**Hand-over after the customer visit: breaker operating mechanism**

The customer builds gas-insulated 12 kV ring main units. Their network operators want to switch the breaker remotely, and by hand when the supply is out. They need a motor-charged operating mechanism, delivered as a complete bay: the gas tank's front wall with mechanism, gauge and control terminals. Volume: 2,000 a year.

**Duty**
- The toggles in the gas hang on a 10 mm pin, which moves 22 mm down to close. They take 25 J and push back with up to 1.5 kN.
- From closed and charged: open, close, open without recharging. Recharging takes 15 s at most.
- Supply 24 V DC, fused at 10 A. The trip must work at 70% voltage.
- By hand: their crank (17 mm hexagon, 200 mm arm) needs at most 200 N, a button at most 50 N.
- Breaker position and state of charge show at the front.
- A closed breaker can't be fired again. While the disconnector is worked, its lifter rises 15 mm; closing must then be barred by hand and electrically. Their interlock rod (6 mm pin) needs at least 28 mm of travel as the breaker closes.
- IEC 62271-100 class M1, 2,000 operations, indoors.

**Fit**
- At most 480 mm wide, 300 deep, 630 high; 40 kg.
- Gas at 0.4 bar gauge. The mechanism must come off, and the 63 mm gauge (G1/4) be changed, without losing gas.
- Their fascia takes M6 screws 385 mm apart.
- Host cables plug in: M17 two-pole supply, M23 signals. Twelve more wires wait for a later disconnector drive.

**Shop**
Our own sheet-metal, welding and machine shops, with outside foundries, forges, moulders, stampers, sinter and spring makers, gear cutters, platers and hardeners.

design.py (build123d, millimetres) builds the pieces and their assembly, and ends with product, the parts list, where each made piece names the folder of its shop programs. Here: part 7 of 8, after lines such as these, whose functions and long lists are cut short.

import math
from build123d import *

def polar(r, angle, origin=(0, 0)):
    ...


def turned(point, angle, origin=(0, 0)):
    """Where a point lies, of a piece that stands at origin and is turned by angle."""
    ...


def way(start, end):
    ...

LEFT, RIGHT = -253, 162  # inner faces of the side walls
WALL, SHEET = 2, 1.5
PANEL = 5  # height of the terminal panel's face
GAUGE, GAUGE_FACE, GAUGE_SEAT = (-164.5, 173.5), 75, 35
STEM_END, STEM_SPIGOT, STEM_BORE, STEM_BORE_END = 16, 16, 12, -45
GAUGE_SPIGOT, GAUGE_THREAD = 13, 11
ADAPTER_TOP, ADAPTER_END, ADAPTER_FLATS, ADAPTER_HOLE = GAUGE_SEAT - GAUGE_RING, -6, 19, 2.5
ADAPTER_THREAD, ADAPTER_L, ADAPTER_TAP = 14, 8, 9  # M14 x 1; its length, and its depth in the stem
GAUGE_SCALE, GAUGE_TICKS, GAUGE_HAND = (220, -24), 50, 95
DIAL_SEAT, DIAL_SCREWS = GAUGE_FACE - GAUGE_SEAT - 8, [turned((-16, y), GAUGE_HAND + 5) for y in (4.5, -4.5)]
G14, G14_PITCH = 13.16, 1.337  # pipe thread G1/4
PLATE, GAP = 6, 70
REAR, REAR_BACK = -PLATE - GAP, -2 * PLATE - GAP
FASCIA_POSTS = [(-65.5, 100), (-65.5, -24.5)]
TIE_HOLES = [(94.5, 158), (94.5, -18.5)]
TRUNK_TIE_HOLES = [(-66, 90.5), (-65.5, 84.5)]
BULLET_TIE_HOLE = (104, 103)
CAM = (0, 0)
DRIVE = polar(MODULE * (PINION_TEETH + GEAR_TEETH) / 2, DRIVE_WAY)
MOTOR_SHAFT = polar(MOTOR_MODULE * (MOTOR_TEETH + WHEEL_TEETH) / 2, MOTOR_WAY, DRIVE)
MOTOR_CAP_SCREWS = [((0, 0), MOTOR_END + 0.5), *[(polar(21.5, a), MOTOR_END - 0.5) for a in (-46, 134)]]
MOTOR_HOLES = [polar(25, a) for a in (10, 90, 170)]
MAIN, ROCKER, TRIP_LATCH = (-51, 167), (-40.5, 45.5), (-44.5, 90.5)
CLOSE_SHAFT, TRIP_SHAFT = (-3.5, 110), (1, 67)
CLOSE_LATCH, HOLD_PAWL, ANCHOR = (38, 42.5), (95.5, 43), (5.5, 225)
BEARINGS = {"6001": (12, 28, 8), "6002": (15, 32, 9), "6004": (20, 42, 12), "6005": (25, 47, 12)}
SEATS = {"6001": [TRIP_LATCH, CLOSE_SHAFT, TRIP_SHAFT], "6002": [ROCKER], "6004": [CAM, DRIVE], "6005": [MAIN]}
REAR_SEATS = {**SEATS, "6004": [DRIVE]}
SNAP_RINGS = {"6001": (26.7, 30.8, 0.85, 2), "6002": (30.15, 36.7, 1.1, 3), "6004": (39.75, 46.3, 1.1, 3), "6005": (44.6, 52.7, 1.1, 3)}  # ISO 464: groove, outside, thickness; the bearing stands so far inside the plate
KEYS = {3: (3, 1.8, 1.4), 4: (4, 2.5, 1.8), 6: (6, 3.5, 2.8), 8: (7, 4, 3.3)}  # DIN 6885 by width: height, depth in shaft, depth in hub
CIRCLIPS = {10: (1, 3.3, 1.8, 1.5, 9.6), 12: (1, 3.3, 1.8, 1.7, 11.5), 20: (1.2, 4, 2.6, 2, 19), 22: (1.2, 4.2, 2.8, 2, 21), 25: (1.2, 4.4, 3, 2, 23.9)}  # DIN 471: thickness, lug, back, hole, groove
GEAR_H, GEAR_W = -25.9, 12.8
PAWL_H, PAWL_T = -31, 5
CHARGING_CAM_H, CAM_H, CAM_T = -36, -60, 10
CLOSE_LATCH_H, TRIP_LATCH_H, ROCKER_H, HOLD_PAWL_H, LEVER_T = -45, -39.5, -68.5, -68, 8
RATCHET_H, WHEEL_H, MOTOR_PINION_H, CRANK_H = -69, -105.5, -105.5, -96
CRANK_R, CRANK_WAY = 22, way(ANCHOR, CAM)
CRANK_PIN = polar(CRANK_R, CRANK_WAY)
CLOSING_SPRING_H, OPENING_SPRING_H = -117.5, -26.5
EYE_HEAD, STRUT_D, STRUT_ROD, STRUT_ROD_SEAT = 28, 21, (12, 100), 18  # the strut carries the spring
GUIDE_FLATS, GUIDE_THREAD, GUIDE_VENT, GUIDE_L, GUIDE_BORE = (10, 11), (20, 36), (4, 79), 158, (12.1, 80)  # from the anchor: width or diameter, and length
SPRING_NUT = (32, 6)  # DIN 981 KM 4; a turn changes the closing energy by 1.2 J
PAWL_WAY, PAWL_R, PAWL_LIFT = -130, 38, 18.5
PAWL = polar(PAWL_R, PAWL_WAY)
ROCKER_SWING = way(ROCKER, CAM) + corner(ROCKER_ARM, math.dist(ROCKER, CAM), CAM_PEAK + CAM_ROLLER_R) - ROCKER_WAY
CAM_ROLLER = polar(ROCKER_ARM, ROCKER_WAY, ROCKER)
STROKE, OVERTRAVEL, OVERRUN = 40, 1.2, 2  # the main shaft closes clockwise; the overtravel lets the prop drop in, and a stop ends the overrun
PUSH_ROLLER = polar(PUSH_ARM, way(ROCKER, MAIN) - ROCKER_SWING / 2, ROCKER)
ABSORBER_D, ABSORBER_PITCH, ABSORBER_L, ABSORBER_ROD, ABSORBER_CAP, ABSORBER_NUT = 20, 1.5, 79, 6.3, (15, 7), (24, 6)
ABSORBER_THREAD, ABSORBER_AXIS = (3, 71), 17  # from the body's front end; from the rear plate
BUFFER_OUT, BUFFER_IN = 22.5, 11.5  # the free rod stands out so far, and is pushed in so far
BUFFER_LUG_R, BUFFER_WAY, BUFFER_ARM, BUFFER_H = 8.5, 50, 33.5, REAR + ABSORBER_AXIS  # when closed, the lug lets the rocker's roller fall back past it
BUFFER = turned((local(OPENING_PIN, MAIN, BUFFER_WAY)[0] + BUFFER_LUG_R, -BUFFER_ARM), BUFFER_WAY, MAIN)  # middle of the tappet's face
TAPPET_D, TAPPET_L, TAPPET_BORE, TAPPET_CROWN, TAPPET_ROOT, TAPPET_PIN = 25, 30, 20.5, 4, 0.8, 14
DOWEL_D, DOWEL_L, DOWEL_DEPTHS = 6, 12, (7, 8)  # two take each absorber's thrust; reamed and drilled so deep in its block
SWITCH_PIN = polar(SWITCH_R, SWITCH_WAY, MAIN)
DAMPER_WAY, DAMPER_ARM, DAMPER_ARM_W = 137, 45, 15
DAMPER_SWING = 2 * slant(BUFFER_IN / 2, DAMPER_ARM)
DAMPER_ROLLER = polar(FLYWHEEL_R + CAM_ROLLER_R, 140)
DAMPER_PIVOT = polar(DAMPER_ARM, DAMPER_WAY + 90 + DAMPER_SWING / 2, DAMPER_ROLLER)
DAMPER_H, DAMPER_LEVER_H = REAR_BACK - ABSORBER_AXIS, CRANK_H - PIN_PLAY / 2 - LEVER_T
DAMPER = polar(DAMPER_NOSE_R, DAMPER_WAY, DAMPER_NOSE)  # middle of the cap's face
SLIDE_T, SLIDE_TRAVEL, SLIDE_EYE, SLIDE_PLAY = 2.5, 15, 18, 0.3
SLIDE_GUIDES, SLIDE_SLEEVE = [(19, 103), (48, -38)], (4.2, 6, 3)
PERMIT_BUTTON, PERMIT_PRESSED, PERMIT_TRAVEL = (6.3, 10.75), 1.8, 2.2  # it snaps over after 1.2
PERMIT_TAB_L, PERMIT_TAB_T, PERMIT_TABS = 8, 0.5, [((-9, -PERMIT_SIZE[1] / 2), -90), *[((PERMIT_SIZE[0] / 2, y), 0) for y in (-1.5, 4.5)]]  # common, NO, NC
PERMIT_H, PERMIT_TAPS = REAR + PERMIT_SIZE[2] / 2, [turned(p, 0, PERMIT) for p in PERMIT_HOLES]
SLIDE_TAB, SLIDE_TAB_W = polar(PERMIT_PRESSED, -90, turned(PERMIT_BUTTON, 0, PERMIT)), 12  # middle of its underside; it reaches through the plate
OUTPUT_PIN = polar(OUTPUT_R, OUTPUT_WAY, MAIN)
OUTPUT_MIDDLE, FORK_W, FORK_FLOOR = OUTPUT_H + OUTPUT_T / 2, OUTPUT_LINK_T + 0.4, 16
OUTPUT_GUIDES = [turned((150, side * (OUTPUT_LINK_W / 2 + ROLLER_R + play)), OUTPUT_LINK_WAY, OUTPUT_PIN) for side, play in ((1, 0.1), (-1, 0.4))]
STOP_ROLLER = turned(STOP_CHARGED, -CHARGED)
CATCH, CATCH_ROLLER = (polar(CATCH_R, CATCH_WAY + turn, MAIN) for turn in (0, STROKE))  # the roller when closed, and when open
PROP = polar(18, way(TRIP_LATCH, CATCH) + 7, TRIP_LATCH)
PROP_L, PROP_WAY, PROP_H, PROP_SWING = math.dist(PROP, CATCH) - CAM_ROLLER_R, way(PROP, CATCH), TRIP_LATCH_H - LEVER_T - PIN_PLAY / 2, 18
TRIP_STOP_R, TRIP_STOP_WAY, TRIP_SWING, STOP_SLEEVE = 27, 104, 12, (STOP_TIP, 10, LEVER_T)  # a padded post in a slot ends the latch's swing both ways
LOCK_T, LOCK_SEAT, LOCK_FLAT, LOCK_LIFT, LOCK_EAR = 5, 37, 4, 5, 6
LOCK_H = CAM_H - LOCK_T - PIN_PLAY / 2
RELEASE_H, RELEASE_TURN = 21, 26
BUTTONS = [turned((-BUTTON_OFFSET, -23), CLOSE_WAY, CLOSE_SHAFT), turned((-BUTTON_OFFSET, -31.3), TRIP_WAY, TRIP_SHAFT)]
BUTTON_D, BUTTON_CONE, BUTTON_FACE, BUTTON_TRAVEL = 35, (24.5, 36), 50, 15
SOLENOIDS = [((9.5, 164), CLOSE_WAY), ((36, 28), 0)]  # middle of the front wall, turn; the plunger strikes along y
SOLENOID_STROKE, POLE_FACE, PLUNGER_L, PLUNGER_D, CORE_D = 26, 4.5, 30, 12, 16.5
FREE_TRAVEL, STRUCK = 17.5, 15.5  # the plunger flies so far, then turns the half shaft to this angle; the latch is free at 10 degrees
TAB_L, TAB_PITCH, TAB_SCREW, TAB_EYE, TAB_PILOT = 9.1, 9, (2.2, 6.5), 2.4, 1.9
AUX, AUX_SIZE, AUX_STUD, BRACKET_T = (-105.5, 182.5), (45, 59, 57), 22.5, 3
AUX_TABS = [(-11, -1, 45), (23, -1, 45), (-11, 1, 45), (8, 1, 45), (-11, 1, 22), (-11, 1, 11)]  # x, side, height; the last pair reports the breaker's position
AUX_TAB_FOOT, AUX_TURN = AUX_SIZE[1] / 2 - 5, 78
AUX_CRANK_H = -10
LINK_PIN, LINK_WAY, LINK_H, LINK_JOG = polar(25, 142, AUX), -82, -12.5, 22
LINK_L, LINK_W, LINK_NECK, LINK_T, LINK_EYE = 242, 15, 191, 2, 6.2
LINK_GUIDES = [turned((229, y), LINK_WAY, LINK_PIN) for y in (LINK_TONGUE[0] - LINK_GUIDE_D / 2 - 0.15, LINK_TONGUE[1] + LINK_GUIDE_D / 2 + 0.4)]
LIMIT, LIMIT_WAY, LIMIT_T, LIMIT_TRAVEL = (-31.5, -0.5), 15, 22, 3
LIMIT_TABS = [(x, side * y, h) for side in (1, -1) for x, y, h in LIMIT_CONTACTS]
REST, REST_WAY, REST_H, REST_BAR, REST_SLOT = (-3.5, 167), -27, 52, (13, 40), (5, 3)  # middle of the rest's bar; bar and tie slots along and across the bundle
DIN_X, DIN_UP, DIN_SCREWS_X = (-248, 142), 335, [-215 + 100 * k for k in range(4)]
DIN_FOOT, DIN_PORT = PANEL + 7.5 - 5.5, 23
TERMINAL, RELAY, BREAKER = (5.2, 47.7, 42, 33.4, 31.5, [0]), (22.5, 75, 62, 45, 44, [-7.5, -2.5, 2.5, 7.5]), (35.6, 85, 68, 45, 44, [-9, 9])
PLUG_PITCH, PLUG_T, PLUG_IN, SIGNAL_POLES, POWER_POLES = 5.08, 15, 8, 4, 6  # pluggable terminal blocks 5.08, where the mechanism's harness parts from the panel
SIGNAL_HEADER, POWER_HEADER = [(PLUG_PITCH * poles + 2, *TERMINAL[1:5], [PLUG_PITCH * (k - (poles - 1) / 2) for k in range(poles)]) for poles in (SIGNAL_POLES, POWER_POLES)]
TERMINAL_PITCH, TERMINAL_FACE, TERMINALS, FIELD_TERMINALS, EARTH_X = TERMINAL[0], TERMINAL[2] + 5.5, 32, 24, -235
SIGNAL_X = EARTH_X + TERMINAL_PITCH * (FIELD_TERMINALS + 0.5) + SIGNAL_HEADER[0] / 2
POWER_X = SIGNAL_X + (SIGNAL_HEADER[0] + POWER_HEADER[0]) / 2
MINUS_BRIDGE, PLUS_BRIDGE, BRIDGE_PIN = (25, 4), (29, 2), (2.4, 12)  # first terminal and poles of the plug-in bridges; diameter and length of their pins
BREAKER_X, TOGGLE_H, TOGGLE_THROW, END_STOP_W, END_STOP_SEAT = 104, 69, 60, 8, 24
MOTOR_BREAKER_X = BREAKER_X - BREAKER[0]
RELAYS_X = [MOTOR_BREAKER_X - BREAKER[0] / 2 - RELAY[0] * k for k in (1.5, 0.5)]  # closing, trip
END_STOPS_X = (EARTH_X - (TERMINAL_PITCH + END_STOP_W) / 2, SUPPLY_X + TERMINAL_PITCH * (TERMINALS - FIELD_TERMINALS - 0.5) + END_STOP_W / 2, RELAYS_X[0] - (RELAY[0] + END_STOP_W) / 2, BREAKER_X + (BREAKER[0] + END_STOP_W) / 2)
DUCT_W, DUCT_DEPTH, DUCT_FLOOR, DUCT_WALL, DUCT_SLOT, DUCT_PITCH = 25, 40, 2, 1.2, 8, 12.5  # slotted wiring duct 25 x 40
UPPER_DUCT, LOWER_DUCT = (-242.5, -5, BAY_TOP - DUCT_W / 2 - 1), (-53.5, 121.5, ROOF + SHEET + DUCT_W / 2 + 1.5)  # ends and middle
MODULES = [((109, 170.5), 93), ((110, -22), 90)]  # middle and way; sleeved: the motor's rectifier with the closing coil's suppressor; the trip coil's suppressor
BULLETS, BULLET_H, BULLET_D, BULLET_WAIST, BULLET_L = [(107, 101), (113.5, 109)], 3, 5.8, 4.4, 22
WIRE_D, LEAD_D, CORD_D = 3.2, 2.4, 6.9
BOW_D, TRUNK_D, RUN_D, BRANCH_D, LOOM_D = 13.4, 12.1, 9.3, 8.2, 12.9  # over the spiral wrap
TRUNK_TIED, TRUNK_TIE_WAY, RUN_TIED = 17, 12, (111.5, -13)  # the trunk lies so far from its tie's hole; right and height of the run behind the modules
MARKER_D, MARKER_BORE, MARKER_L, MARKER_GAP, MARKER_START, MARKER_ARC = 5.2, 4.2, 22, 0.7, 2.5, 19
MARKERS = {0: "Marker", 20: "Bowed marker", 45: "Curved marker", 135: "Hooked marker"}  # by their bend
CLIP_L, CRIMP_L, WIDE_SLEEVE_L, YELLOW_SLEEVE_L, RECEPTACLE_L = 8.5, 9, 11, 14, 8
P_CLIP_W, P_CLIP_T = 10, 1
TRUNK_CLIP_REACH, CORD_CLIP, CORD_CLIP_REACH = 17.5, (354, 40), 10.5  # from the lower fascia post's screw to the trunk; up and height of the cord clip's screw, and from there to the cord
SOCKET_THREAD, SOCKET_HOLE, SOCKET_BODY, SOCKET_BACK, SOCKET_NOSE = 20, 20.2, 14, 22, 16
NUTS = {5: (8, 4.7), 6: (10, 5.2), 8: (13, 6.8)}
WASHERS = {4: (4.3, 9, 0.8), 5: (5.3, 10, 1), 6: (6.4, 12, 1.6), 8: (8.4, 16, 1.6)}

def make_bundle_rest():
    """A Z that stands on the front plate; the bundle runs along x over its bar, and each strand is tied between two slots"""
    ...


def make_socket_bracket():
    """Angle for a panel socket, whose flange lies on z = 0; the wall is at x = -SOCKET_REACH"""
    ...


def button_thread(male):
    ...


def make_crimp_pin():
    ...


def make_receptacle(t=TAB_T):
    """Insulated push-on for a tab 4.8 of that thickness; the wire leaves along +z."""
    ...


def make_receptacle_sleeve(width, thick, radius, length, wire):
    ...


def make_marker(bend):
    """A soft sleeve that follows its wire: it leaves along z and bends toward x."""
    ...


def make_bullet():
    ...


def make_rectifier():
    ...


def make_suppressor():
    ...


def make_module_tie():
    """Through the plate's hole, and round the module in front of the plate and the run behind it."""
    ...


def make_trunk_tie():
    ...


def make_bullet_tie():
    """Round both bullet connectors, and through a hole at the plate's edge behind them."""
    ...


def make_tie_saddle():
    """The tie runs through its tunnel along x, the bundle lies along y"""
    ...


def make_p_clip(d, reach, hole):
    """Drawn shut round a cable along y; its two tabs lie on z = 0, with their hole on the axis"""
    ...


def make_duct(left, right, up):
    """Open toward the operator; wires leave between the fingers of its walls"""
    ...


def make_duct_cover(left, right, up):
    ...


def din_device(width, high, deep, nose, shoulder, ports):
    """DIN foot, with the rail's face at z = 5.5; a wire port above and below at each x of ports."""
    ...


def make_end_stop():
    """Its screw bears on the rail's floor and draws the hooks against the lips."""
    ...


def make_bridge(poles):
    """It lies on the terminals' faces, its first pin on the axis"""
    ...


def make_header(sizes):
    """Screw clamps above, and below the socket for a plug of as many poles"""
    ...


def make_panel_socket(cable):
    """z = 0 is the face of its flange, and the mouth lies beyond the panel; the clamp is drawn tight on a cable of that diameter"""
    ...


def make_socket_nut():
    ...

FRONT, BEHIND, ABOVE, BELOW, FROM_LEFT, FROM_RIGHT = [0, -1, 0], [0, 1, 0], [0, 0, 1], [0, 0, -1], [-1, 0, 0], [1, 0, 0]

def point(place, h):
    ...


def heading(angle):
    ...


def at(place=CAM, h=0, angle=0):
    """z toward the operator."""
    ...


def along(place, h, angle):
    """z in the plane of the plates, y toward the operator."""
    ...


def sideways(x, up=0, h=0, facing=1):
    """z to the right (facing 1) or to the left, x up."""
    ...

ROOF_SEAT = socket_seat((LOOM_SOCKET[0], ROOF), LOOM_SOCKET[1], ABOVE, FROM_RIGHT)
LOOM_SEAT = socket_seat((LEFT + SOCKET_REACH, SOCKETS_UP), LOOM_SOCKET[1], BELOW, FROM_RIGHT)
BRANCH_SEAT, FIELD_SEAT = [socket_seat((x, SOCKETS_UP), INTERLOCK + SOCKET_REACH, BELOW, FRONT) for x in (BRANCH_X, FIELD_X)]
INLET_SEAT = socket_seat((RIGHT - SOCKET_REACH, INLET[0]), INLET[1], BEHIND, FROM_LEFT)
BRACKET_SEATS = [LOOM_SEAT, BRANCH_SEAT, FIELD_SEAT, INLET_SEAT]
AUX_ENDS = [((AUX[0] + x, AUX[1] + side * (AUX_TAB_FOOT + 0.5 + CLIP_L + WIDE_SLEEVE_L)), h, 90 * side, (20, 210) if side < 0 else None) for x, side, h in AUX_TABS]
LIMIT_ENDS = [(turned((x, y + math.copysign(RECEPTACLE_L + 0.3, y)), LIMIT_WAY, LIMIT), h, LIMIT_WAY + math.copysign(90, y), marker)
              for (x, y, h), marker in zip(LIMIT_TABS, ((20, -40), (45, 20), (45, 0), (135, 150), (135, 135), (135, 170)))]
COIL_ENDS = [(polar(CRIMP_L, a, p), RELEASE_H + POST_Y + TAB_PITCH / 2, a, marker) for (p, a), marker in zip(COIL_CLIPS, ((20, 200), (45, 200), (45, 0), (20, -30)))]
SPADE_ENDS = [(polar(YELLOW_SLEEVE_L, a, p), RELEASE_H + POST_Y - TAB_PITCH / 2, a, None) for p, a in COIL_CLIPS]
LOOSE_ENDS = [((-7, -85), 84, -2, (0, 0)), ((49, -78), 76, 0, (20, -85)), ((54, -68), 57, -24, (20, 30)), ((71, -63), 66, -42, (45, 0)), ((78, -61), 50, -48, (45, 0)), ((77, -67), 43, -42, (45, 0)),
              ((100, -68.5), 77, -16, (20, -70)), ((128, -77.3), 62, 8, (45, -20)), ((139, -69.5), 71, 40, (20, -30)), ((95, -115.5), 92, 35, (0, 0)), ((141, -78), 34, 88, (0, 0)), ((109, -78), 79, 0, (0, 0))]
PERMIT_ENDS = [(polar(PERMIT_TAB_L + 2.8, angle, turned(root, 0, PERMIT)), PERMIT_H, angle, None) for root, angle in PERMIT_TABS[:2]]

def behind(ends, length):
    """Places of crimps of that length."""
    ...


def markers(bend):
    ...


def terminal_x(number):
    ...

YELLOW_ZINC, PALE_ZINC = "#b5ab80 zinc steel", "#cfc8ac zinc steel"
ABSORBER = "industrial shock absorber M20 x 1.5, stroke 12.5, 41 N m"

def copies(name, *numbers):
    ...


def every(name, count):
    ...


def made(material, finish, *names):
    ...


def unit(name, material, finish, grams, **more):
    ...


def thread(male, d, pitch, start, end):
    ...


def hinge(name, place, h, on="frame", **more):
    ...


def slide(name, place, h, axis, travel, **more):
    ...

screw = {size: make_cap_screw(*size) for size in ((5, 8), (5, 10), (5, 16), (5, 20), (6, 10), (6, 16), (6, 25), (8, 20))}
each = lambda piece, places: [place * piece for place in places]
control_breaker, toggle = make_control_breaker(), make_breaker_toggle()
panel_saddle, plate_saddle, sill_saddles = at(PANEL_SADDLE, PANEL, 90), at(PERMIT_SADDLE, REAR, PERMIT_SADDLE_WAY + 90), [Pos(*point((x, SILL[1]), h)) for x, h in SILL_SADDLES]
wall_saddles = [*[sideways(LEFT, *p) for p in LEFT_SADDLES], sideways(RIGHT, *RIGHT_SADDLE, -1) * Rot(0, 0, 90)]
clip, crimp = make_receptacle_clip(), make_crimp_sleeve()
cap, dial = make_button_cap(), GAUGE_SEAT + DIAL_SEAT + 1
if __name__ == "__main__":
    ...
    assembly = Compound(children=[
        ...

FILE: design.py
        at((terminal_x(PLUS_BRIDGE[0]), DIN_UP), DIN_FOOT + TERMINAL_FACE) * make_bridge(PLUS_BRIDGE[1]),  # Plus bridge-1
        at((SIGNAL_X, DIN_UP), DIN_FOOT) * make_header(SIGNAL_HEADER),  # Signal header-1
        at((POWER_X, DIN_UP), DIN_FOOT) * make_header(POWER_HEADER),  # Power header-1
        at(h=PANEL) * make_duct(*UPPER_DUCT),  # Upper duct-1
        at(h=PANEL) * make_duct_cover(*UPPER_DUCT),  # Upper duct cover-1
        at(h=PANEL) * make_duct(*LOWER_DUCT),  # Lower duct-1
        at(h=PANEL) * make_duct_cover(*LOWER_DUCT),  # Lower duct cover-1
        *each(make_end_stop(), [at((x, DIN_UP), DIN_FOOT) for x in END_STOPS_X]),  # End stop
        at((RELAYS_X[0], DIN_UP), DIN_FOOT) * din_device(*RELAY),  # Closing relay-1
        at((RELAYS_X[1], DIN_UP), DIN_FOOT) * din_device(*RELAY),  # Trip relay-1
        at((BREAKER_X, DIN_UP), DIN_FOOT) * control_breaker,  # Control breaker-1
        sideways(BREAKER_X, DIN_UP, DIN_FOOT + TOGGLE_H) * toggle,  # Breaker toggle-1
        at((MOTOR_BREAKER_X, DIN_UP), DIN_FOOT) * control_breaker,  # Motor breaker-1
        sideways(MOTOR_BREAKER_X, DIN_UP, DIN_FOOT + TOGGLE_H) * toggle,  # Motor breaker toggle-1
        *each(clip, [place * Rot(0, 0, roll) for place, roll in zip(behind(COIL_ENDS, CLIP_L + CRIMP_L), (0, 0, 180, 180))]),  # Coil receptacle
        *each(crimp, behind(COIL_ENDS, CRIMP_L)),  # Coil receptacle sleeve
        *each(clip, behind(SPADE_ENDS, CLIP_L + YELLOW_SLEEVE_L)),  # Yellow receptacle
        *each(make_receptacle_sleeve(7.5, 4, 1, YELLOW_SLEEVE_L, LEAD_D), behind(SPADE_ENDS, YELLOW_SLEEVE_L)),  # Yellow receptacle sleeve
        *each(crimp, behind(LOOSE_ENDS, CRIMP_L)),  # Pin terminal sleeve
        *each(make_crimp_pin(), behind(LOOSE_ENDS, CRIMP_L)),  # Pin terminal
        *each(clip, behind(AUX_ENDS, CLIP_L + WIDE_SLEEVE_L)),  # Wide receptacle
        *each(make_receptacle_sleeve(8, 6, 2.8, WIDE_SLEEVE_L, WIRE_D), behind(AUX_ENDS, WIDE_SLEEVE_L)),  # Wide receptacle sleeve
        *each(make_receptacle(), behind(LIMIT_ENDS, RECEPTACLE_L)),  # Receptacle

        *each(make_receptacle(PERMIT_TAB_T), [place * Rot(0, 0, 90) for place in behind(PERMIT_ENDS, RECEPTACLE_L)]),  # Interlock receptacle
        *each(make_marker(0), markers(0)),  # Marker
        *each(make_marker(20), markers(20)),  # Bowed marker
        *each(make_marker(45), markers(45)),  # Curved marker
        *each(make_marker(135), markers(135)),  # Hooked marker
        *each(make_bullet(), [along(p, BULLET_H, -90) for p in BULLETS]),  # Bullet connector
        along(BULLET_TIE_HOLE, 0, -90) * make_bullet_tie(),  # Bullet tie-1
        along(MODULES[0][0], 0, MODULES[0][1]) * make_rectifier(),  # Rectifier-1
        along(MODULES[1][0], 0, MODULES[1][1]) * make_suppressor(),  # Suppressor-1
        *each(make_module_tie(), [along(p, 0, -90) for p in TIE_HOLES]),  # Module tie
        along(TRUNK_TIE_HOLES[0], 0, TRUNK_TIE_WAY - 90) * make_trunk_tie(),  # Trunk tie-1
        at(FASCIA_POSTS[1], -PLATE - 2 * P_CLIP_T, 180) * make_p_clip(TRUNK_D, TRUNK_CLIP_REACH, 6.4),  # Trunk clip-1
        sideways(RIGHT, *CORD_CLIP, -1) * Rot(0, 0, -90) * make_p_clip(CORD_D, CORD_CLIP_REACH, 5.3),  # Cord clip-1
        *each(make_tie_saddle(), [panel_saddle, plate_saddle, *sill_saddles, *wall_saddles]),  # Tie saddle
        *each(make_socket_bracket(), BRACKET_SEATS),  # Socket bracket
        at(REST, 0, REST_WAY) * make_bundle_rest(),  # Bundle rest-1
        *each(make_panel_socket(LOOM_D), [ROOF_SEAT, LOOM_SEAT, FIELD_SEAT]),  # Loom socket
        BRANCH_SEAT * make_panel_socket(BRANCH_D),  # Branch socket-1
        INLET_SEAT * make_panel_socket(CORD_D),  # Supply plug-1
        *each(make_socket_nut(), [ROOF_SEAT * Pos(0, 0, SHEET), *[seat * Pos(0, 0, WALL) for seat in BRACKET_SEATS]]),  # Socket nut
    ])

    pieces = {
        **made("stainless steel 304", "stainless steel", "Tank wall", "Tank stiffener", "Tank boss", "Interlock boss", "Guide boss", "Seal housing", "Gauge stem"),
        **made("stainless steel 303", "stainless steel", "Plunger rod"),
        **made("stainless steel 304", "blackened steel", "Tank ring"),
        **made("galvanised steel DX51D", "zinc steel", "Left wall", "Right wall", "Front post", "Top rail", "Bottom rail", "Rail strip", "Roof", "Socket bracket", "Bundle rest"),
        **made("steel DC01", "light grey paint", "Terminal panel", "Control sill"),
        **made("steel DC01", "zinc steel", "Support channel", "Solenoid frame", "Solenoid end plate", "Flat link", "Interlock slide"),
        **made("mild steel S235", "zinc steel", "Interlock plate", "Guide plate", "Front plate", "Rear plate", "Limit bracket", "Switch bracket", "Switch crank", "Buffer block", "Damper block"),
        **made("alloy steel 42CrMo4", PALE_ZINC, "Push plate", "Close lock"),
        **made("free-cutting steel 11SMnPb30", "zinc steel", "Pillar", "Middle pillar", "Fascia post", "Spring post", "Link guide", "Link pin", "Crank spacer", "Wheel spacer", "Pole", "Plunger sleeve", "Plunger"),
        **made("free-cutting steel 11SMnPb30", "blackened steel", "Striker"),
        **made("steel C45", "zinc steel", "Anchor pillar", "Opening anchor", "Pawl pillar", "Switch pin", "Rocker shaft", "Latch shaft", "Output crank", "Output link", "Spring eye", "Spring guide", "Damper pivot"),
        **made("alloy steel 42CrMo4", "zinc steel", "Drive shaft", "Cam shaft", "Main shaft", "Stub shaft", "Closing half shaft", "Trip half shaft", "Latch pivot", "Pawl lifter", "Stop post", "Trip stop"),
        **made("alloy steel 42CrMo4", "blackened steel", "Motor pinion", "Motor wheel", "Drive pinion", "Charging gear", "Spring crank", "Crank pin", "Opening pin", "Output pin", "Rocker"),
        **made("case-hardening steel 16MnCr5", "blackened steel", "Ratchet wheel", "Holding pawl", "Drive pawl", "Charging cam", "Closing cam", "Main crank", "Closing latch", "Trip prop", "Damper lever"),
        **made("case-hardening steel 16MnCr5", "zinc steel", "Trip latch"),
        **made("case-hardening steel 16MnCr5", "steel", "Pawl pin", "Roller pin", "Buffer tappet"),
        **made("alloy steel 42CrMo4", "steel", "Cam roller pin", "Catch pin", "Prop pin"),
        **made("bearing steel 100Cr6", "steel", "Cam roller", "Roller"),
        **made("spring steel", "blackened steel", "Closing spring", "Opening spring"),
        **made("spring steel", "steel", "Return spring", "Latch spring", "Trip spring", "Release spring", "Reset spring", "Button spring", "Plunger spring", "Valve spring"),
        **made("acetal (POM)", "#303236 plastic", "Button cone", "Button lid", "Limit cam"),
        **made("ABS", "#4a4b4f plastic", "Indicator disc"),
        **made("PBT-GF30 V0", "#e4e3dc plastic", "Bobbin"),
        **made("copper winding", "copper", "Coil"),
        **made("brass C260", "tin-plated steel", "Coil terminal"),
        **made("brass C360", "brass", "Plunger cap", "Valve seat", "Valve poppet", "Gauge adapter"),
        "Close cap": {"folder": "button_cap", "material": "acetal (POM)", "finish": "#3a3b40 plastic"},
        "Open cap": {"folder": "button_cap", "material": "acetal (POM)", "finish": "#c23a44 plastic"},
        **{f"{part} ring {name}": {"bought": f"BEARING {name}"} for name in BEARINGS for part in ("Outer", "Grooved", "Inner")},
        **{f"Snap ring {name}": unit(f"snap ring ISO 464 of ball bearing {name} NR, as supplied on it", "spring steel", "blackened spring steel", round((d * d - floor * floor) * t / 165, 1), flexible=True) for name, (floor, d, t, _) in SNAP_RINGS.items()},
        "Roller needle bearing": unit("drawn cup needle bearing HK1010, 10 x 14 x 10", "bearing steel 100Cr6", "steel", 4.1),
        "Eye needle bearing": unit("drawn cup needle bearing HK1212, 12 x 18 x 12", "bearing steel 100Cr6", "steel", 9),
        **{f"Seal {name}": unit(f"2RS seal of ball bearing {name}, as supplied in it", "rubber NBR", "black rubber", 0.3) for name in BEARINGS},
        **{f"Screw M{d}x{length}": {"bought": f"ISO4762 M{d}x{length}", "finish": YELLOW_ZINC} for d, length in screw if (d, length) != (5, 20)},
        "Guide screw": {"bought": "ISO4762 M6x12", "finish": "zinc steel"},
        "Stop screw": {"bought": "ISO4762 M5x20", "finish": YELLOW_ZINC},
        "Low screw M8x16": unit("low-head socket screw DIN 6912 M8 x 16, 8.8", "steel", YELLOW_ZINC, 10, threads=[thread(True, 8, 1.25, (0, 0, 0), (0, 0, -16))]),
        "Sunk screw M4x12": unit("countersunk screw with cross recess ISO 7046 M4 x 12", "steel", "zinc steel", 1.3, threads=[thread(True, 4, 0.7, (0, 0, -2.2), (0, 0, -12))]),
        "Shoulder screw": unit("socket shoulder screw ISO 7379 8 x 35, M6", "steel", "blackened steel", 21, threads=[thread(True, 6, 1, (0, 0, 0), (0, 0, -11))]),
        **{f"Pan screw {size}": {"bought": f"ISO7045 {size}"} for size in ("M4x8", "M3x25", "M3x16", "M3x5")},
        **{f"Nut M{d}": {"bought": f"ISO4032 M{d}", "finish": YELLOW_ZINC if d == 5 else "zinc steel"} for d in NUTS},
        **{f"Washer M{d}": {"bought": f"ISO7089 M{d}"} for d in WASHERS},
        "Stud": {"bought": "ROD M5x42"},
        "Dowel": {"bought": f"ISO2338 {DOWEL_D}x{DOWEL_L}"},
        "Strut rod": {"bought": "ISO2338 {}x{}".format(*STRUT_ROD)},
        "Spring nut": unit("slotted lock nut DIN 981 KM 4, M20 x 1", "steel", "steel", 20, threads=[thread(False, 20, 1, (0, 0, 0), (0, 0, SPRING_NUT[1]))]),
        "Foot screw": {"bought": "ISO4017 M5x8", "finish": YELLOW_ZINC},
        "Rail rivet": {"bought": "RIVET 3x5.5"}, "Panel rivet": {"bought": "RIVET 4x3.5"}, "Short rivet": {"bought": "RIVET 4x2.5"}, "Wall rivet": {"bought": "RIVET 4x4"},
        **{f"Circlip {d}": unit(f"shaft circlip DIN 471 {d} x {c[0]}, groove {c[4]} x {c[0] + 0.1:g}", "spring steel", "blackened spring steel", round(d * c[0] * c[2] / 45, 2), flexible=True) for d, c in CIRCLIPS.items()},
        **{f"Key {w}x{length}": unit(f"parallel key DIN6885 {form} {w} x {KEYS[w][0]} x {length}, steel C45", "steel C45", "steel", w * w * length / 150) for form, w, length in (("B", 3, 6), ("A", 4, 10), ("B", 6, 10), ("A", 6, 14), ("A", 6, 18), ("A", 8, 20))},
        **{f"Neck pin 4x{length}": unit(f"grooved pin with neck DIN 1469 4 x {length}", "steel", "steel", length / 10) for length in (8, 12, 16)},
        "Clutch key": unit("low parallel key DIN 6885-3 B 6 x 4 x 14, steel C45", "steel C45", "steel", 2.6),
        "Bore circlip": unit("bore circlip DIN 472 47 x 1.75, groove 49.5 x 1.85", "spring steel", "blackened spring steel", 7, flexible=True),
        "Shim": unit("shim ring 20 x 26 x 1", "steel", "steel", 1.7),
        "Seal retainer": unit("shim ring DIN 988 37 x 47 x 1.5", "steel", "steel", 7.7),
        "Stub bush": unit("wrapped composite bush 25 x 28 x 15", "mild steel strip with sintered bronze and PTFE lining", "tin-plated steel", 14),
        "Stop sleeve": unit("buffer sleeve 6 x 10 x 8, cut from polyurethane tube of 95 Shore A", "polyurethane rubber", "black rubber", 0.5),
        "Damper bush": unit("hardened drill bush DIN 179 A 10 x 20, 15 outside", "hardened steel", "steel", 15),
        "Gear bush": unit("wrapped composite bush 22 x 25 x 12", "mild steel strip with sintered bronze and PTFE lining", "tin-plated steel", 10),
        "Rod bush": unit("wrapped composite bush 4 x 5.5 x 4", "mild steel strip with sintered bronze and PTFE lining", "tin-plated steel", 0.34),
        "Plunger pad": unit("self-adhesive buffer washer 6.5 x 12 x 1, polyurethane 90 Shore A", "polyurethane rubber", "black rubber", 0.1),
        "Spring pin": unit("slotted spring pin ISO 8752 1.5 x 8, heavy duty, 1.58 kN", "spring steel", "oiled spring steel", 0.07, flexible=True),
        "Cross pin": unit("slotted spring pin ISO 8752 3 x 16, heavy duty, 6.32 kN", "spring steel", "oiled spring steel", 0.53, flexible=True),
        "Buffer nut": unit("thin lock nut M20 x 1.5 for a shock absorber, 24 across flats, 6 high", "steel", "blackened steel", 8.5, threads=[thread(False, ABSORBER_D, ABSORBER_PITCH, (0, 0, 0), (0, 0, ABSORBER_NUT[1]))]),
        "Slide sleeve": unit("spacer sleeve 4.2 x 6 x 3, steel", "steel", "zinc steel", 0.34),
        "Lock nut M4": {"bought": "ISO4035 M4", "finish": YELLOW_ZINC},
        "Poppet ring": {"bought": "ORING 4x1", "material": "rubber NBR"},
        "Adapter ring": unit("O-ring 8 x 2, NBR, drawn as it sits", "rubber NBR", "black rubber", 0.12, flexible=True),
        "Sealing ring": unit("flat sealing ring DIN 7603 14 x 18 x 1.5, copper, for M14", "copper, annealed", "copper", 1.28),
        **{name: unit(f"adhesive-lined rubber grommet strip for a 1.5 mm panel, {length} long", "rubber", "black rubber", 1.6) for name, length in (("Window grommet", 125), ("Left window grommet", 128))},
        "Sprag clutch": unit("sprag clutch with ball bearing 20 x 47 x 14, 50 N m, keyway in the bore", "steel", "steel", 120),
        "Backstop outer ring": unit(backstop := "sprag clutch with ball bearing 20 x 47 x 14, 50 N m, keyways in both rings; one-way backstop, free anticlockwise", "steel", "steel", 90),
        "Backstop inner ring": unit(backstop, "steel", "steel", 30),
        "Lip seal": unit("rotary shaft seal 25 x 40 x 7, type A, nbr", "rubber", "black rubber", 11.8),
        "Grommet": unit("rubber grommet for a 25 mm hole, 25 x 12, 2 mm panel", "rubber", "black rubber", 5),
        "Blind grommet": unit("blind grommet for a 32 mm hole, 2 mm panel", "rubber", "#85878a rubber", 3),
        "Wall spacer": unit("spacer sleeve 6.4 x 12 x 9, steel", "steel", "zinc steel", 5.7),
        "Spring spacer": unit("spacer sleeve 12.2 x 15 x 7.5, steel", "steel", "zinc steel", 3.5),
        "Rivet nut": unit("blind rivet nut M6, flat head, sheet 0.5-3, steel", "zinc steel", PALE_ZINC, 4.3, threads=[thread(False, 6, 1, (0, 0, -7.5), (0, 0, -14))]),
        "Channel stud": unit("weld stud M8 x 25, ISO 13918 PT, stainless", "stainless steel 304", "stainless steel", 9, threads=[thread(True, 8, 1.25, (0, 0, 2), (0, 0, 25))]),
        "Earth stud": unit("weld stud M6 x 16, ISO 13918 PT, stainless", "stainless steel 304", "stainless steel", 3.5, threads=[thread(True, 6, 1, (0, 0, 2), (0, 0, 16))]),
        "Motor case": unit(motor := "DC gear motor 64 mm, 24 V 60 W, 30 rpm, 10 N m", "steel", "#2e3034 plastic", 1150,
                           threads=[*[thread(False, 5, 0.8, (*p, REAR), (*p, REAR + 12)) for p in MOTOR_HOLES], *[thread(False, 3, 0.5, (*p, h), (*p, h - 7)) for p, h in MOTOR_CAP_SCREWS]]),
        "Motor shaft": unit(motor, "steel", "steel", 45),
        **{f"{name} body": unit(ABSORBER, "steel", "blackened steel", 133, threads=[thread(True, ABSORBER_D, ABSORBER_PITCH, *[(0, 0, -z) for z in ABSORBER_THREAD])]) for name in ("Buffer", "Damper")},
        **{f"{name} rod": unit(ABSORBER, "hardened steel", "chrome", 16.4) for name in ("Buffer", "Damper")},
        "Interlock switch case": unit(permit := "snap-action microswitch V3, plunger, 10 A 250 V, tabs 4.8", "pbt", "black plastic", 6.1),
        "Interlock switch plunger": unit(permit, "pbt", "red plastic", 0.1),
        "Gauge case": unit(gauge := "back-entry gas pressure gauge 63, 1 to 2 bar absolute, G1/4, stainless", "stainless steel 304", "stainless steel", 110,
                           threads=[thread(True, G14, G14_PITCH, (0, 0, 0), (0, 0, -GAUGE_THREAD)), *[thread(False, 2, 0.4, (*p, DIAL_SEAT), (*p, DIAL_SEAT - 4)) for p in DIAL_SCREWS]]),
        "Gauge dial": unit(gauge, "aluminium", "#dde5e2 paint", 4),
        "Gauge pointer": unit(gauge, "aluminium", "black paint", 0.4),
        "Gauge hub": unit(gauge, "brass", "chrome", 0.3),
        "Dial screw": unit(gauge, "steel", "zinc steel", 0.2, threads=[thread(True, 2, 0.4, (0, 0, 0), (0, 0, -4))]),
        "Gauge window": unit(gauge, "PC", "clear", 5.9),
        "Limit switch case": unit(limit := "snap-action limit switch, double break, 1 NC 2 NO, 10 A 250 V, tabs 4.8", "PC", "#3d9c82 plastic", 28),
        "Limit switch plunger": unit(limit, "acetal (POM)", "#d8eee4 plastic", 4),
        "Limit switch contact": unit(limit, "brass", "silver", 0.5),
        "Auxiliary switch case": unit(aux := "rotary auxiliary switch, 4 wafers, 10 A 250 V, tabs 6.3", "PBT-GF30 V0", "#e6e6e4 plastic", 170),
        "Auxiliary switch pin": unit(aux, "steel", "zinc steel", 1),
        "Auxiliary switch rotor": unit(aux, "steel", "blackened steel", 34, threads=[thread(False, 4, 0.7, (0, 0, AUX_CRANK_H - BRACKET_T), (0, 0, AUX_CRANK_H - BRACKET_T + 10))]),
        "Auxiliary switch stud": unit(aux, "steel", "zinc steel", 12, threads=[thread(True, 5, 0.8, (0, 0, 0), (0, 0, -8.5))]),
        "Coil tape": unit("white polyester insulating tape, self-adhesive, three turns", "PET", "#d5d6d6 plastic", 1.3, flexible=True),
        "Tab screw": {"bought": "TAPPING {}x{}".format(*TAB_SCREW)},
        "DIN rail": unit("DIN rail 35 x 7.5, EN 60715, 390 long", "steel", "zinc steel", 140),
        "Rail terminal": unit("rail terminal 2.5 mm2 24 A", "PA6-GF30 V0", "light grey plastic", 7.3),
        "Earth terminal": unit("rail earth terminal 2.5 mm2", "PA6-GF30 V0", "#7aa52a plastic", 12),
        "End stop": unit("end stop for DIN rail 35", "PA6-GF30 V0", "dark grey plastic", 12, threads=[thread(False, 3, 0.5, (0, 0, END_STOP_SEAT - 2), (0, 0, 5.5))]),
        "Closing relay": unit("rail timing relay 24 V DC 16 A, one pulse of 0.1 s for each command", "PA6-GF30 V0", "light grey plastic", 90),
        "Trip relay": unit("rail relay 24 V DC 16 A, instantaneous, one changeover contact", "PA6-GF30 V0", "light grey plastic", 90),
        "Control breaker": unit(mcb := "circuit breaker 2-pole C6, 125 V DC", "PA6-GF30 V0", "light grey plastic", 195),
        "Breaker toggle": unit(mcb, "PA6-GF30 V0", "black plastic", 5),
        "Motor breaker": unit(mcb := "circuit breaker 2-pole C2, 125 V DC", "PA6-GF30 V0", "light grey plastic", 195),
        "Motor breaker toggle": unit(mcb, "PA6-GF30 V0", "black plastic", 5),
        "Coil receptacle": unit(lug := "part-insulated crimp receptacle 6.3, red, slim sleeve", "brass", "tin-plated steel", 0.7),
        "Coil receptacle sleeve": unit(lug, "PVC", red := "#b8262b plastic", 0.2),
        "Yellow receptacle": unit(lug := "crimp receptacle 6.3, 0.5-1 mm2, in a yellow insulating boot", "brass", "tin-plated steel", 0.7),
        "Yellow receptacle sleeve": unit(lug, "PVC", "#d6b856 plastic", 0.5),
        "Pin terminal": unit(lug := "crimp pin terminal, red, 0.5-1.5 mm2", "copper", "tin-plated steel", 0.3),
        "Pin terminal sleeve": unit(lug, "PVC", red, 0.2),
        "Wide receptacle": unit(lug := "part-insulated crimp receptacle 6.3, red", "brass", "tin-plated steel", 0.7),
        "Wide receptacle sleeve": unit(lug, "PVC", red, 0.4),
        "Receptacle": unit("insulated crimp receptacle 4.8, red", "brass", red, 0.8),
        "Interlock receptacle": unit("insulated crimp receptacle 4.8, red, for thin tabs", "brass", red, 0.8),
        **{name: unit(f"soft wire marker sleeve {MARKER_D} x {MARKER_L}", "PVC", "white plastic", 0.2) for name in MARKERS.values()},
        "Bullet connector": unit("insulated bullet connector pair 4 mm, red", "brass", red, 2),
        "Rectifier": unit("bridge rectifier module 10 A with coil suppressor, two solder lugs and four leads, in shrink sleeve", "epoxy", "#26282b plastic", 35),
        "Suppressor": unit("coil suppressor module 24 V with leads, in shrink sleeve", "epoxy", "#26282b plastic", 22),
        **{name: unit(f"black cable tie, 2.5 wide, {length} long", "PA6", "black plastic", grams, flexible=True) for name, length, grams in (("Module tie", 140, 0.35), ("Trunk tie", 120, 0.3), ("Bullet tie", 80, 0.2))},
        **{name: unit(f"circular panel connector {kind}, crimp contacts, cable clamp, rear mounting M20 x 1.5", "PA6", "black plastic", 15, threads=[thread(True, SOCKET_THREAD, 1.5, (0, 0, 0), (0, 0, SOCKET_NOSE))])
           for name, kind in (("Loom socket", "M23, 12 poles, 8 A"), ("Branch socket", "M23, 6 poles, 8 A"), ("Supply plug", "M17, male, 2 poles, 14 A"))},
        **{name: unit(f"rail header for a pluggable terminal block {PLUG_PITCH}, {poles} poles, 12 A, screw clamps 2.5 mm2", "PA6-GF30 V0", "green plastic", 7 * poles) for name, poles in (("Signal header", SIGNAL_POLES), ("Power header", POWER_POLES))},
        **{name: unit(f"insulated plug-in bridge for rail terminals, pitch {TERMINAL_PITCH}, {poles} poles, 24 A", "copper", f"{colour} plastic", 0.6 * poles) for name, (_, poles), colour in (("Minus bridge", MINUS_BRIDGE, "blue"), ("Plus bridge", PLUS_BRIDGE, "red"))},
        **{f"{name} duct{part}": unit(f"{kind} {DUCT_W} x {DUCT_DEPTH}, {right - left:g} long", "PVC", "grey plastic", round(grams * (right - left)))
           for name, (left, right, _) in (("Upper", UPPER_DUCT), ("Lower", LOWER_DUCT)) for part, kind, grams in (("", "slotted wiring duct", 0.14), (" cover", "snap-on cover for wiring duct", 0.06))},
        "Tie saddle": unit("cable tie saddle 15 x 11 for a 4 mm rivet or screw", "PA6", "black plastic", 0.9),
        "Trunk clip": unit("P-clip 12, steel band 10 wide, dipped in black PVC, for M6", "steel", "black plastic", 4),
        "Cord clip": unit("P-clip 7, steel band 10 wide, dipped in black PVC, for M5", "steel", "black plastic", 2.5),
        "Socket nut": unit("thin panel nut M20 x 1.5, polyamide", "PA6", "black plastic", 0.9, threads=[thread(False, SOCKET_THREAD, 1.5, (0, 0, 0), (0, 0, 4))]),
    }
    for name in ("Crank pin", "Opening pin", "Cam roller pin", "Catch pin", "Prop pin", "Latch pivot"):
        pieces[name]["set"] = True
    pieces["Spring guide"]["threads"] = [thread(True, GUIDE_THREAD[0], 1, (0, 0, GUIDE_FLATS[1]), (0, 0, GUIDE_THREAD[1] - 2))]
    pieces["Gauge adapter"]["threads"] = [thread(True, ADAPTER_THREAD, 1, (0, 0, STEM_END - 2), (0, 0, STEM_END - ADAPTER_L)), thread(False, G14, G14_PITCH, (0, 0, ADAPTER_TOP), (0, 0, ADAPTER_TOP - GAUGE_THREAD))]
    for name in ("Button lid", "Close cap", "Open cap"):
        pieces[name]["threads"] = [button_thread(male=name == "Button lid")]

    bodies = {
        "frame": [],  # with the valve's poppet and spring, which move only when the gauge is unscrewed
        "motor": ["Motor shaft-1", "Motor pinion-1", "Key 4x10-1", "Circlip 12-1"],
        "drive shaft": ["Drive shaft-1", "Drive pinion-1", "Ratchet wheel-1", "Motor wheel-1", "Sprag clutch-1", "Clutch key-1", "Wheel spacer-1", "Circlip 20-2", "Circlip 22-3", "Shim-3",
                        *copies("Key 6x14", 3, 4), *copies("Inner ring 6004", 2, 3)],
        "holding pawl": ["Holding pawl-1", "Neck pin 4x12-1"],
        "charging gear": ["Charging gear-1", "Gear bush-1", "Pawl pin-1", "Neck pin 4x16-1"],
        "drive pawl": ["Drive pawl-1", "Neck pin 4x8-1"],
        "cam shaft": ["Cam shaft-1", "Charging cam-1", "Closing cam-1", "Spring crank-1", "Crank pin-1", "Roller pin-1", "Key 6x10-1", "Circlip 20-1", "Circlip 22-1", "Limit cam-1", "Cross pin-2", "Indicator disc-1", "Sunk screw M4x12-1",
                      *copies("Shim", 1, 2), *copies("Key 6x14", 1, 2), "Inner ring 6004-1", "Backstop inner ring-1", "Clutch key-2", "Circlip 12-2"],
        "spring eye": ["Spring eye-1", "Eye needle bearing-1", "Strut rod-1"],
        "spring guide": ["Spring guide-1", *every("Spring nut", 2)],
        "stop roller": ["Roller-1"],
        "closing latch": ["Closing latch-1", "Neck pin 4x12-3"],
        "rocker": ["Rocker-1", "Rocker shaft-1", *every("Cam roller pin", 2), "Neck pin 4x12-2", *every("Inner ring 6002", 2)],
        **{f"{name} roller": [f"Cam roller-{n}", f"Roller needle bearing-{n}"] for n, name in enumerate(("cam", "push", "catch", "damper"), 1)},
        "main shaft": ["Main shaft-1", "Main crank-1", "Crank spacer-1", "Key 8x20-1", "Opening pin-1", "Switch pin-1", "Indicator disc-2", "Sunk screw M4x12-2", *every("Inner ring 6005", 3),
                       "Catch pin-1", "Stub shaft-1", "Circlip 25-1", "Output crank-1", "Key 6x18-1", "Circlip 22-2", "Output pin-1", "Circlip 10-3"],
        "close lock": ["Close lock-1", "Neck pin 4x12-7"],
        "output link": ["Output link-1"],
        "right guide roller": ["Roller-2"],
        "left guide roller": ["Roller-3"],
        "buffer tappet": ["Buffer tappet-1"],
        "buffer": ["Buffer rod-1"],
        "damper lever": ["Damper lever-1", "Damper bush-1", "Cam roller pin-3"],
        "damper": ["Damper rod-1"],
        "interlock slide": ["Interlock slide-1", "Neck pin 4x8-2"],
        "interlock switch": ["Interlock switch plunger-1"],
        "trip latch": ["Trip latch-1", "Latch shaft-1", "Prop pin-1", *copies("Inner ring 6001", 1, 4)],
        "trip prop": ["Trip prop-1", "Neck pin 4x12-4"],
        **{f"{name.lower()} half shaft": [f"{name} half shaft-1", f"Push plate-{n}", f"Stud-{n}", f"Striker-{n}", *copies("Nut M5", 4 + n, 6 + n), *copies("Inner ring 6001", 1 + n, 4 + n)] for n, name in ((1, "Closing"), (2, "Trip"))},
        "close button": ["Button cone-1", "Button lid-1", "Close cap-1"],
        "open button": ["Button cone-2", "Button lid-2", "Open cap-1"],
        **{f"{name} plunger": [f"Plunger-{n}", f"Plunger rod-{n}", f"Spring pin-{n}", f"Plunger cap-{n}", f"Lock nut M4-{n}"] for n, name in ((1, "closing"), (2, "trip"))},
        "limit switch": ["Limit switch plunger-1"],
        "auxiliary switch": ["Auxiliary switch rotor-1", "Auxiliary switch pin-1", "Switch crank-1", "Link pin-1", "Pan screw M4x8-2", "Washer M4-2"],
        "flat link": ["Flat link-1"],
        "gauge pointer": ["Gauge pointer-1", "Gauge hub-1"],
        "control breaker": ["Breaker toggle-1"],
        "motor breaker": ["Motor breaker toggle-1"],
    }

    shafts = {"6001": ["Latch shaft-1", "Closing half shaft-1", "Trip half shaft-1"], "6002": ["Rocker shaft-1"], "6004": ["Cam shaft-1", "Drive shaft-1"], "6005": ["Main shaft-1"]}
    welded = [*every("Tank boss", 4), *every("Interlock boss", 2), *every("Channel stud", 3), *every("Earth stud", 2), "Tank ring-1", "Seal housing-1", "Gauge stem-1"]
    on_rail = ["End stop-1", "Earth terminal-1", *every("Rail terminal", FIELD_TERMINALS), "Signal header-1", "Power header-1", *every("Rail terminal", TERMINALS)[FIELD_TERMINALS:], "End stop-2",
               "End stop-3", "Closing relay-1", "Trip relay-1", ["Motor breaker-1", "Motor breaker toggle-1"], ["Control breaker-1", "Breaker toggle-1"], "End stop-4"]
    pressed = [
        ("Spring post-1", "Front plate-1"), ("Pawl pillar-1", "Front plate-1"), ("Neck pin 4x12-5", "Rear plate-1"), ("Neck pin 4x12-6", "Rear plate-1"),
        *[(c, "Rear plate-1") for c in (*every("Dowel", 4), "Neck pin 4x16-2")], ("Neck pin 4x8-2", "Interlock slide-1"), ("Cross pin-1", "Buffer block-1"), ("Cross pin-2", "Cam shaft-1"), ("Cross pin-2", "Limit cam-1"),
        ("Sprag clutch-1", "Motor wheel-1"), ("Gear bush-1", "Charging gear-1"), ("Pawl pin-1", "Charging gear-1"), ("Neck pin 4x16-1", "Charging gear-1"), ("Neck pin 4x8-1", "Drive pawl-1"),
        ("Neck pin 4x12-1", "Holding pawl-1"), ("Neck pin 4x12-2", "Rocker-1"), ("Neck pin 4x12-3", "Closing latch-1"), ("Neck pin 4x12-4", "Trip prop-1"), ("Neck pin 4x12-7", "Close lock-1"), ("Neck pin 4x12-8", "Rear plate-1"),
        ("Damper bush-1", "Damper lever-1"), ("Roller pin-1", "Charging cam-1"), ("Roller pin-2", "Guide boss-1"), ("Roller pin-3", "Guide boss-2"),
        *[(f"Roller needle bearing-{n}", f"Cam roller-{n}") for n in (1, 2, 3, 4)], ("Eye needle bearing-1", "Spring eye-1"), ("Strut rod-1", "Spring eye-1"), ("Backstop outer ring-1", "Rear plate-1"),
        ("Crank spacer-1", "Main shaft-1"), ("Rocker shaft-1", "Rocker-1"), ("Latch shaft-1", "Trip latch-1"), ("Switch pin-1", "Main crank-1"), ("Link pin-1", "Switch crank-1"),
        *[(f"{a}-{n}", f"{b}-{n}") for a, b in (("Pole", "Solenoid frame"), ("Spring pin", "Plunger"), ("Spring pin", "Plunger rod"), ("Rod bush", "Pole")) for n in (1, 2)],
        *[(f"Rod bush-{n + 2}", f"Plunger sleeve-{n}") for n in (1, 2)],
        *[(c, "Seal housing-1") for c in (*every("Lip seal", 2), "Stub bush-1")],
        ("Minus bridge-1", f"Rail terminal-{MINUS_BRIDGE[0]}"), ("Plus bridge-1", f"Rail terminal-{PLUS_BRIDGE[0]}"),
        # The receptacles grip their tabs by their own spring, and pull off by hand
        *[(c, "Auxiliary switch case-1") for c in every("Wide receptacle", len(AUX_TABS))], *[(c, "Limit switch case-1") for c in every("Receptacle", len(LIMIT_TABS))], *[(c, "Interlock switch case-1") for c in every("Interlock receptacle", 2)],
        *[(f"{name} receptacle-{n}", f"Coil terminal-{n}") for name in ("Coil", "Yellow") for n in (1, 2, 3, 4)]]
    riveted = [("Crank pin-1", "Spring crank-1"), ("Opening pin-1", "Main crank-1"), ("Catch pin-1", "Main crank-1"), ("Prop pin-1", "Trip latch-1"),
               ("Cam roller pin-1", "Rocker-1"), ("Cam roller pin-2", "Rocker-1"), ("Cam roller pin-3", "Damper lever-1"), ("Latch pivot-1", "Front plate-1")]
    for name, carried in shafts.items():
        for n, shaft in enumerate(carried, 1):
            pressed += [(f"Outer ring {name}-{n}", "Front plate-1"), (f"Inner ring {name}-{n}", shaft)]
        pressed += [(c, "Rear plate-1") for c in every(f"Grooved ring {name}", len(REAR_SEATS[name]))]
    seals = [c for name, places in SEATS.items() for c in every(f"Seal {name}", len(places))]
    pressed += [(c, c.replace("Seal", "Outer ring")) for c in seals]
    joins = [
        *[[a, b, "press"] for a, b in pressed],
        *[[c, "Tank wall-1", "weld"] for c in welded],  # TIG, gas-tight; the studs by capacitor discharge
        *[[c, "Tank wall-1", "weld"] for c in every("Guide boss", 2) + every("Tank stiffener", 2)],  # TIG, the stiffeners in stitches
        *[[f"Button lid-{n}", f"Button cone-{n}", "weld"] for n in (1, 2)],  # ultrasonic
        ["Rail strip-1", "Bottom rail-1", "weld"],  # spot welds
        *[[f"Solenoid end plate-{n}", f"Solenoid frame-{n}", "weld"] for n in (1, 2)],  # TIG tacks
        *[[f"Coil-{n}", f"Bobbin-{n}", "glue"] for n in (1, 2)],  # varnish
        *[[f"Coil tape-{n}", f"Coil-{n}", "glue"] for n in (1, 2)],
        *[[f"Plunger pad-{n + k}", f"{seat}-{n}", "glue"] for k, seat in ((0, "Pole"), (2, "Plunger sleeve")) for n in (1, 2)],
        *[[f"Plunger sleeve-{n}", f"Solenoid end plate-{n}", "glue"] for n in (1, 2)],  # retaining compound on the seat and under the collar
        ["Key 3x6-1", "Rear plate-1", "glue"],  # retaining compound
        ["Bore circlip-1", "Seal housing-1", "snap"], ["Stop sleeve-1", "Trip stop-1", "glue"], ["Window grommet-1", "Roof-1", "glue"], ["Left window grommet-1", "Roof-1", "glue"],
        *[[f"{name} duct cover-1", f"{name} duct-1", "snap"] for name in ("Upper", "Lower")],
        *[[pin, lever, "stake"] for pin, lever in riveted],  # orbital riveting
        *[[f"Rivet nut-{n}", "Top rail-1" if n < 3 else "Bottom rail-1", "crimp"] for n in (1, 2, 3, 4)],
        *[[tie, c, "tie"] for tie, held in (("Module tie-1", ["Rectifier-1"]), ("Module tie-2", ["Suppressor-1"]), ("Bullet tie-1", every("Bullet connector", 2)), ("Trunk tie-1", [])) for c in ("Front plate-1", *held)]]

    buttons, released = ("close button", "open button"), {"close button": BUTTON_TRAVEL}
    joints = [
        hinge("charging gear", CAM, GEAR_H + 6, after=released),
        hinge("drive shaft", DRIVE, -40),
        hinge("motor", MOTOR_SHAFT, REAR),
        hinge("holding pawl", HOLD_PAWL, HOLD_PAWL_H + 4, range=[-0.5, 8]),
        hinge("drive pawl", PAWL, PAWL_H + 2.5, "charging gear", range=[-PAWL_LIFT, 0]),
        hinge("cam shaft", CAM, -40, after=released),
        hinge("spring eye", CRANK_PIN, CLOSING_SPRING_H, "cam shaft"),
        slide("spring guide", polar(GUIDE_L - 15, CRANK_WAY, ANCHOR), CLOSING_SPRING_H, heading(CRANK_WAY), [0, 2 * CRANK_R], on="spring eye"),
        hinge("stop roller", STOP_ROLLER, CHARGING_CAM_H - 5, "cam shaft"),
        hinge("closing latch", CLOSE_LATCH, CLOSE_LATCH_H + 4, range=[0, 11], after=released),  # the roller lifts it 8.5 degrees, and it flies on against its spring
        hinge("rocker", ROCKER, -40, range=[0, ROCKER_SWING]),
        hinge("cam roller", CAM_ROLLER, CAM_H + 5, "rocker"),
        hinge("push roller", PUSH_ROLLER, CAM_H + 5, "rocker"),
        hinge("main shaft", MAIN, -40, range=[-STROKE - OVERRUN, 0]),

        hinge("catch roller", CATCH_ROLLER, CAM_H + 15, "main shaft"),
        hinge("close lock", MAIN, LOCK_H + 2.5, range=[-LOCK_LIFT, 0], after={"main shaft": -STROKE}),
        hinge("output link", OUTPUT_PIN, OUTPUT_MIDDLE, "main shaft", range=[-1, STROKE + 2]),
        *[hinge(f"{side} guide roller", place, OUTPUT_MIDDLE) for side, place in zip(("right", "left"), OUTPUT_GUIDES)],
        *[slide(name, polar(TAPPET_L / 2, BUFFER_WAY, BUFFER), BUFFER_H, heading(BUFFER_WAY + 180), [0, BUFFER_IN]) for name in ("buffer tappet", "buffer")],
        hinge("damper lever", DAMPER_PIVOT, DAMPER_LEVER_H + 4, range=[-DAMPER_SWING, 0]),
        hinge("damper roller", DAMPER_ROLLER, CRANK_H + 5, "damper lever"),
        slide("damper", DAMPER, DAMPER_H, heading(DAMPER_WAY + 180), [0, BUFFER_IN]),
        slide("interlock slide", SLIDE_GUIDES[0], REAR_BACK - SLIDE_T / 2, ABOVE, [0, SLIDE_TRAVEL]),
        slide("interlock switch", SLIDE_TAB, PERMIT_H, BELOW, [-PERMIT_PRESSED, PERMIT_TRAVEL - PERMIT_PRESSED]),
        hinge("trip latch", TRIP_LATCH, -40, range=[0, TRIP_SWING], after={"open button": BUTTON_TRAVEL}),
        hinge("trip prop", PROP, PROP_H + 4, "trip latch", range=[0, PROP_SWING]),
        hinge("closing half shaft", CLOSE_SHAFT, -40, range=[0, RELEASE_TURN]),
        hinge("trip half shaft", TRIP_SHAFT, -40, range=[0, RELEASE_TURN]),
        *[slide(name, place, 40, BEHIND, [0, BUTTON_TRAVEL]) for name, place in zip(buttons, BUTTONS)],
        *[slide(f"{name} plunger", turned((0, -49), a, place), RELEASE_H, heading(a + 90), [0, SOLENOID_STROKE], after={f"{name} half shaft": STRUCK}) for name, (place, a) in zip(("closing", "trip"), SOLENOIDS)],
        slide("limit switch", LIMIT, 14, heading(LIMIT_WAY + 180), [0, LIMIT_TRAVEL]),
        hinge("auxiliary switch", AUX, 30, range=[0, AUX_TURN + 6]),
        hinge("flat link", LINK_PIN, LINK_H + 1, "auxiliary switch", range=[-AUX_TURN - 6, 1]),
        hinge("gauge pointer", GAUGE, dial + 1, range=[GAUGE_SCALE[1] - GAUGE_HAND, GAUGE_SCALE[0] - GAUGE_HAND], holds_by="load"),
        hinge("control breaker", (BREAKER_X, DIN_UP), DIN_FOOT + TOGGLE_H, axis=FROM_RIGHT, range=[0, TOGGLE_THROW], holds_by=["Breaker toggle-1", "Control breaker-1"]),
        hinge("motor breaker", (MOTOR_BREAKER_X, DIN_UP), DIN_FOOT + TOGGLE_H, axis=FROM_RIGHT, range=[0, TOGGLE_THROW], holds_by=["Motor breaker toggle-1", "Motor breaker-1"]),
    ]
    loops = [{"between": ["spring guide", "frame"], "at": point(ANCHOR, CLOSING_SPRING_H), "axis": FRONT},
             {"between": ["auxiliary switch", "main shaft"], "type": "slot", "at": point(SWITCH_PIN, AUX_CRANK_H + BRACKET_T / 2), "axis": FRONT, "along": heading(way(AUX, SWITCH_PIN))},
             {"between": ["flat link", "frame"], "type": "slot", "at": point(LINK_GUIDES[0], LINK_H - LINK_JOG + LINK_T / 2), "axis": FRONT, "along": heading(LINK_WAY)}]
    followers = [
        {"joint": "closing half shaft", "between": ["Striker-1", "Button cone-1"], "toward": -1},
        {"joint": "trip half shaft", "between": ["Striker-2", "Button cone-2"], "toward": -1},
        {"joint": "holding pawl", "between": ["Holding pawl-1", "Ratchet wheel-1"], "toward": -1},
        {"joint": "cam shaft", "between": ["Charging cam-1", "Drive pawl-1"], "pushed": True},
        {"joint": "drive pawl", "between": ["Drive pawl-1", "Charging cam-1", "Pawl lifter-1"], "toward": 1},
        {"joint": "closing latch", "between": ["Closing latch-1", "Roller-1"], "toward": -1},
        {"joint": "limit switch", "between": ["Limit switch plunger-1", "Limit cam-1"], "toward": -1},
        {"joint": "rocker", "between": ["Cam roller-1", "Closing cam-1"], "toward": -1},
        {"joint": "main shaft", "between": ["Main crank-1", "Cam roller-2"], "toward": 1},
        {"joint": "trip prop", "between": ["Trip prop-1", "Cam roller-3"], "toward": -1},
        {"joint": "close lock", "between": ["Close lock-1", "Switch pin-1", "Closing half shaft-1"], "toward": -1},
        {"joint": "output link", "between": ["Output link-1", "Roller-2"], "toward": 1},  # no spring: it runs between both guide rollers
        {"joint": "buffer tappet", "between": ["Buffer tappet-1", "Main crank-1"], "toward": 1},
        {"joint": "buffer", "between": ["Buffer rod-1", "Buffer tappet-1"], "toward": 1},
        {"joint": "damper lever", "between": ["Cam roller-4", "Spring crank-1"], "toward": -1},
        {"joint": "damper", "between": ["Damper rod-1", "Damper lever-1"], "toward": 1},
        {"joint": "interlock switch", "between": ["Interlock switch plunger-1", "Interlock slide-1"], "toward": -1},
    ]
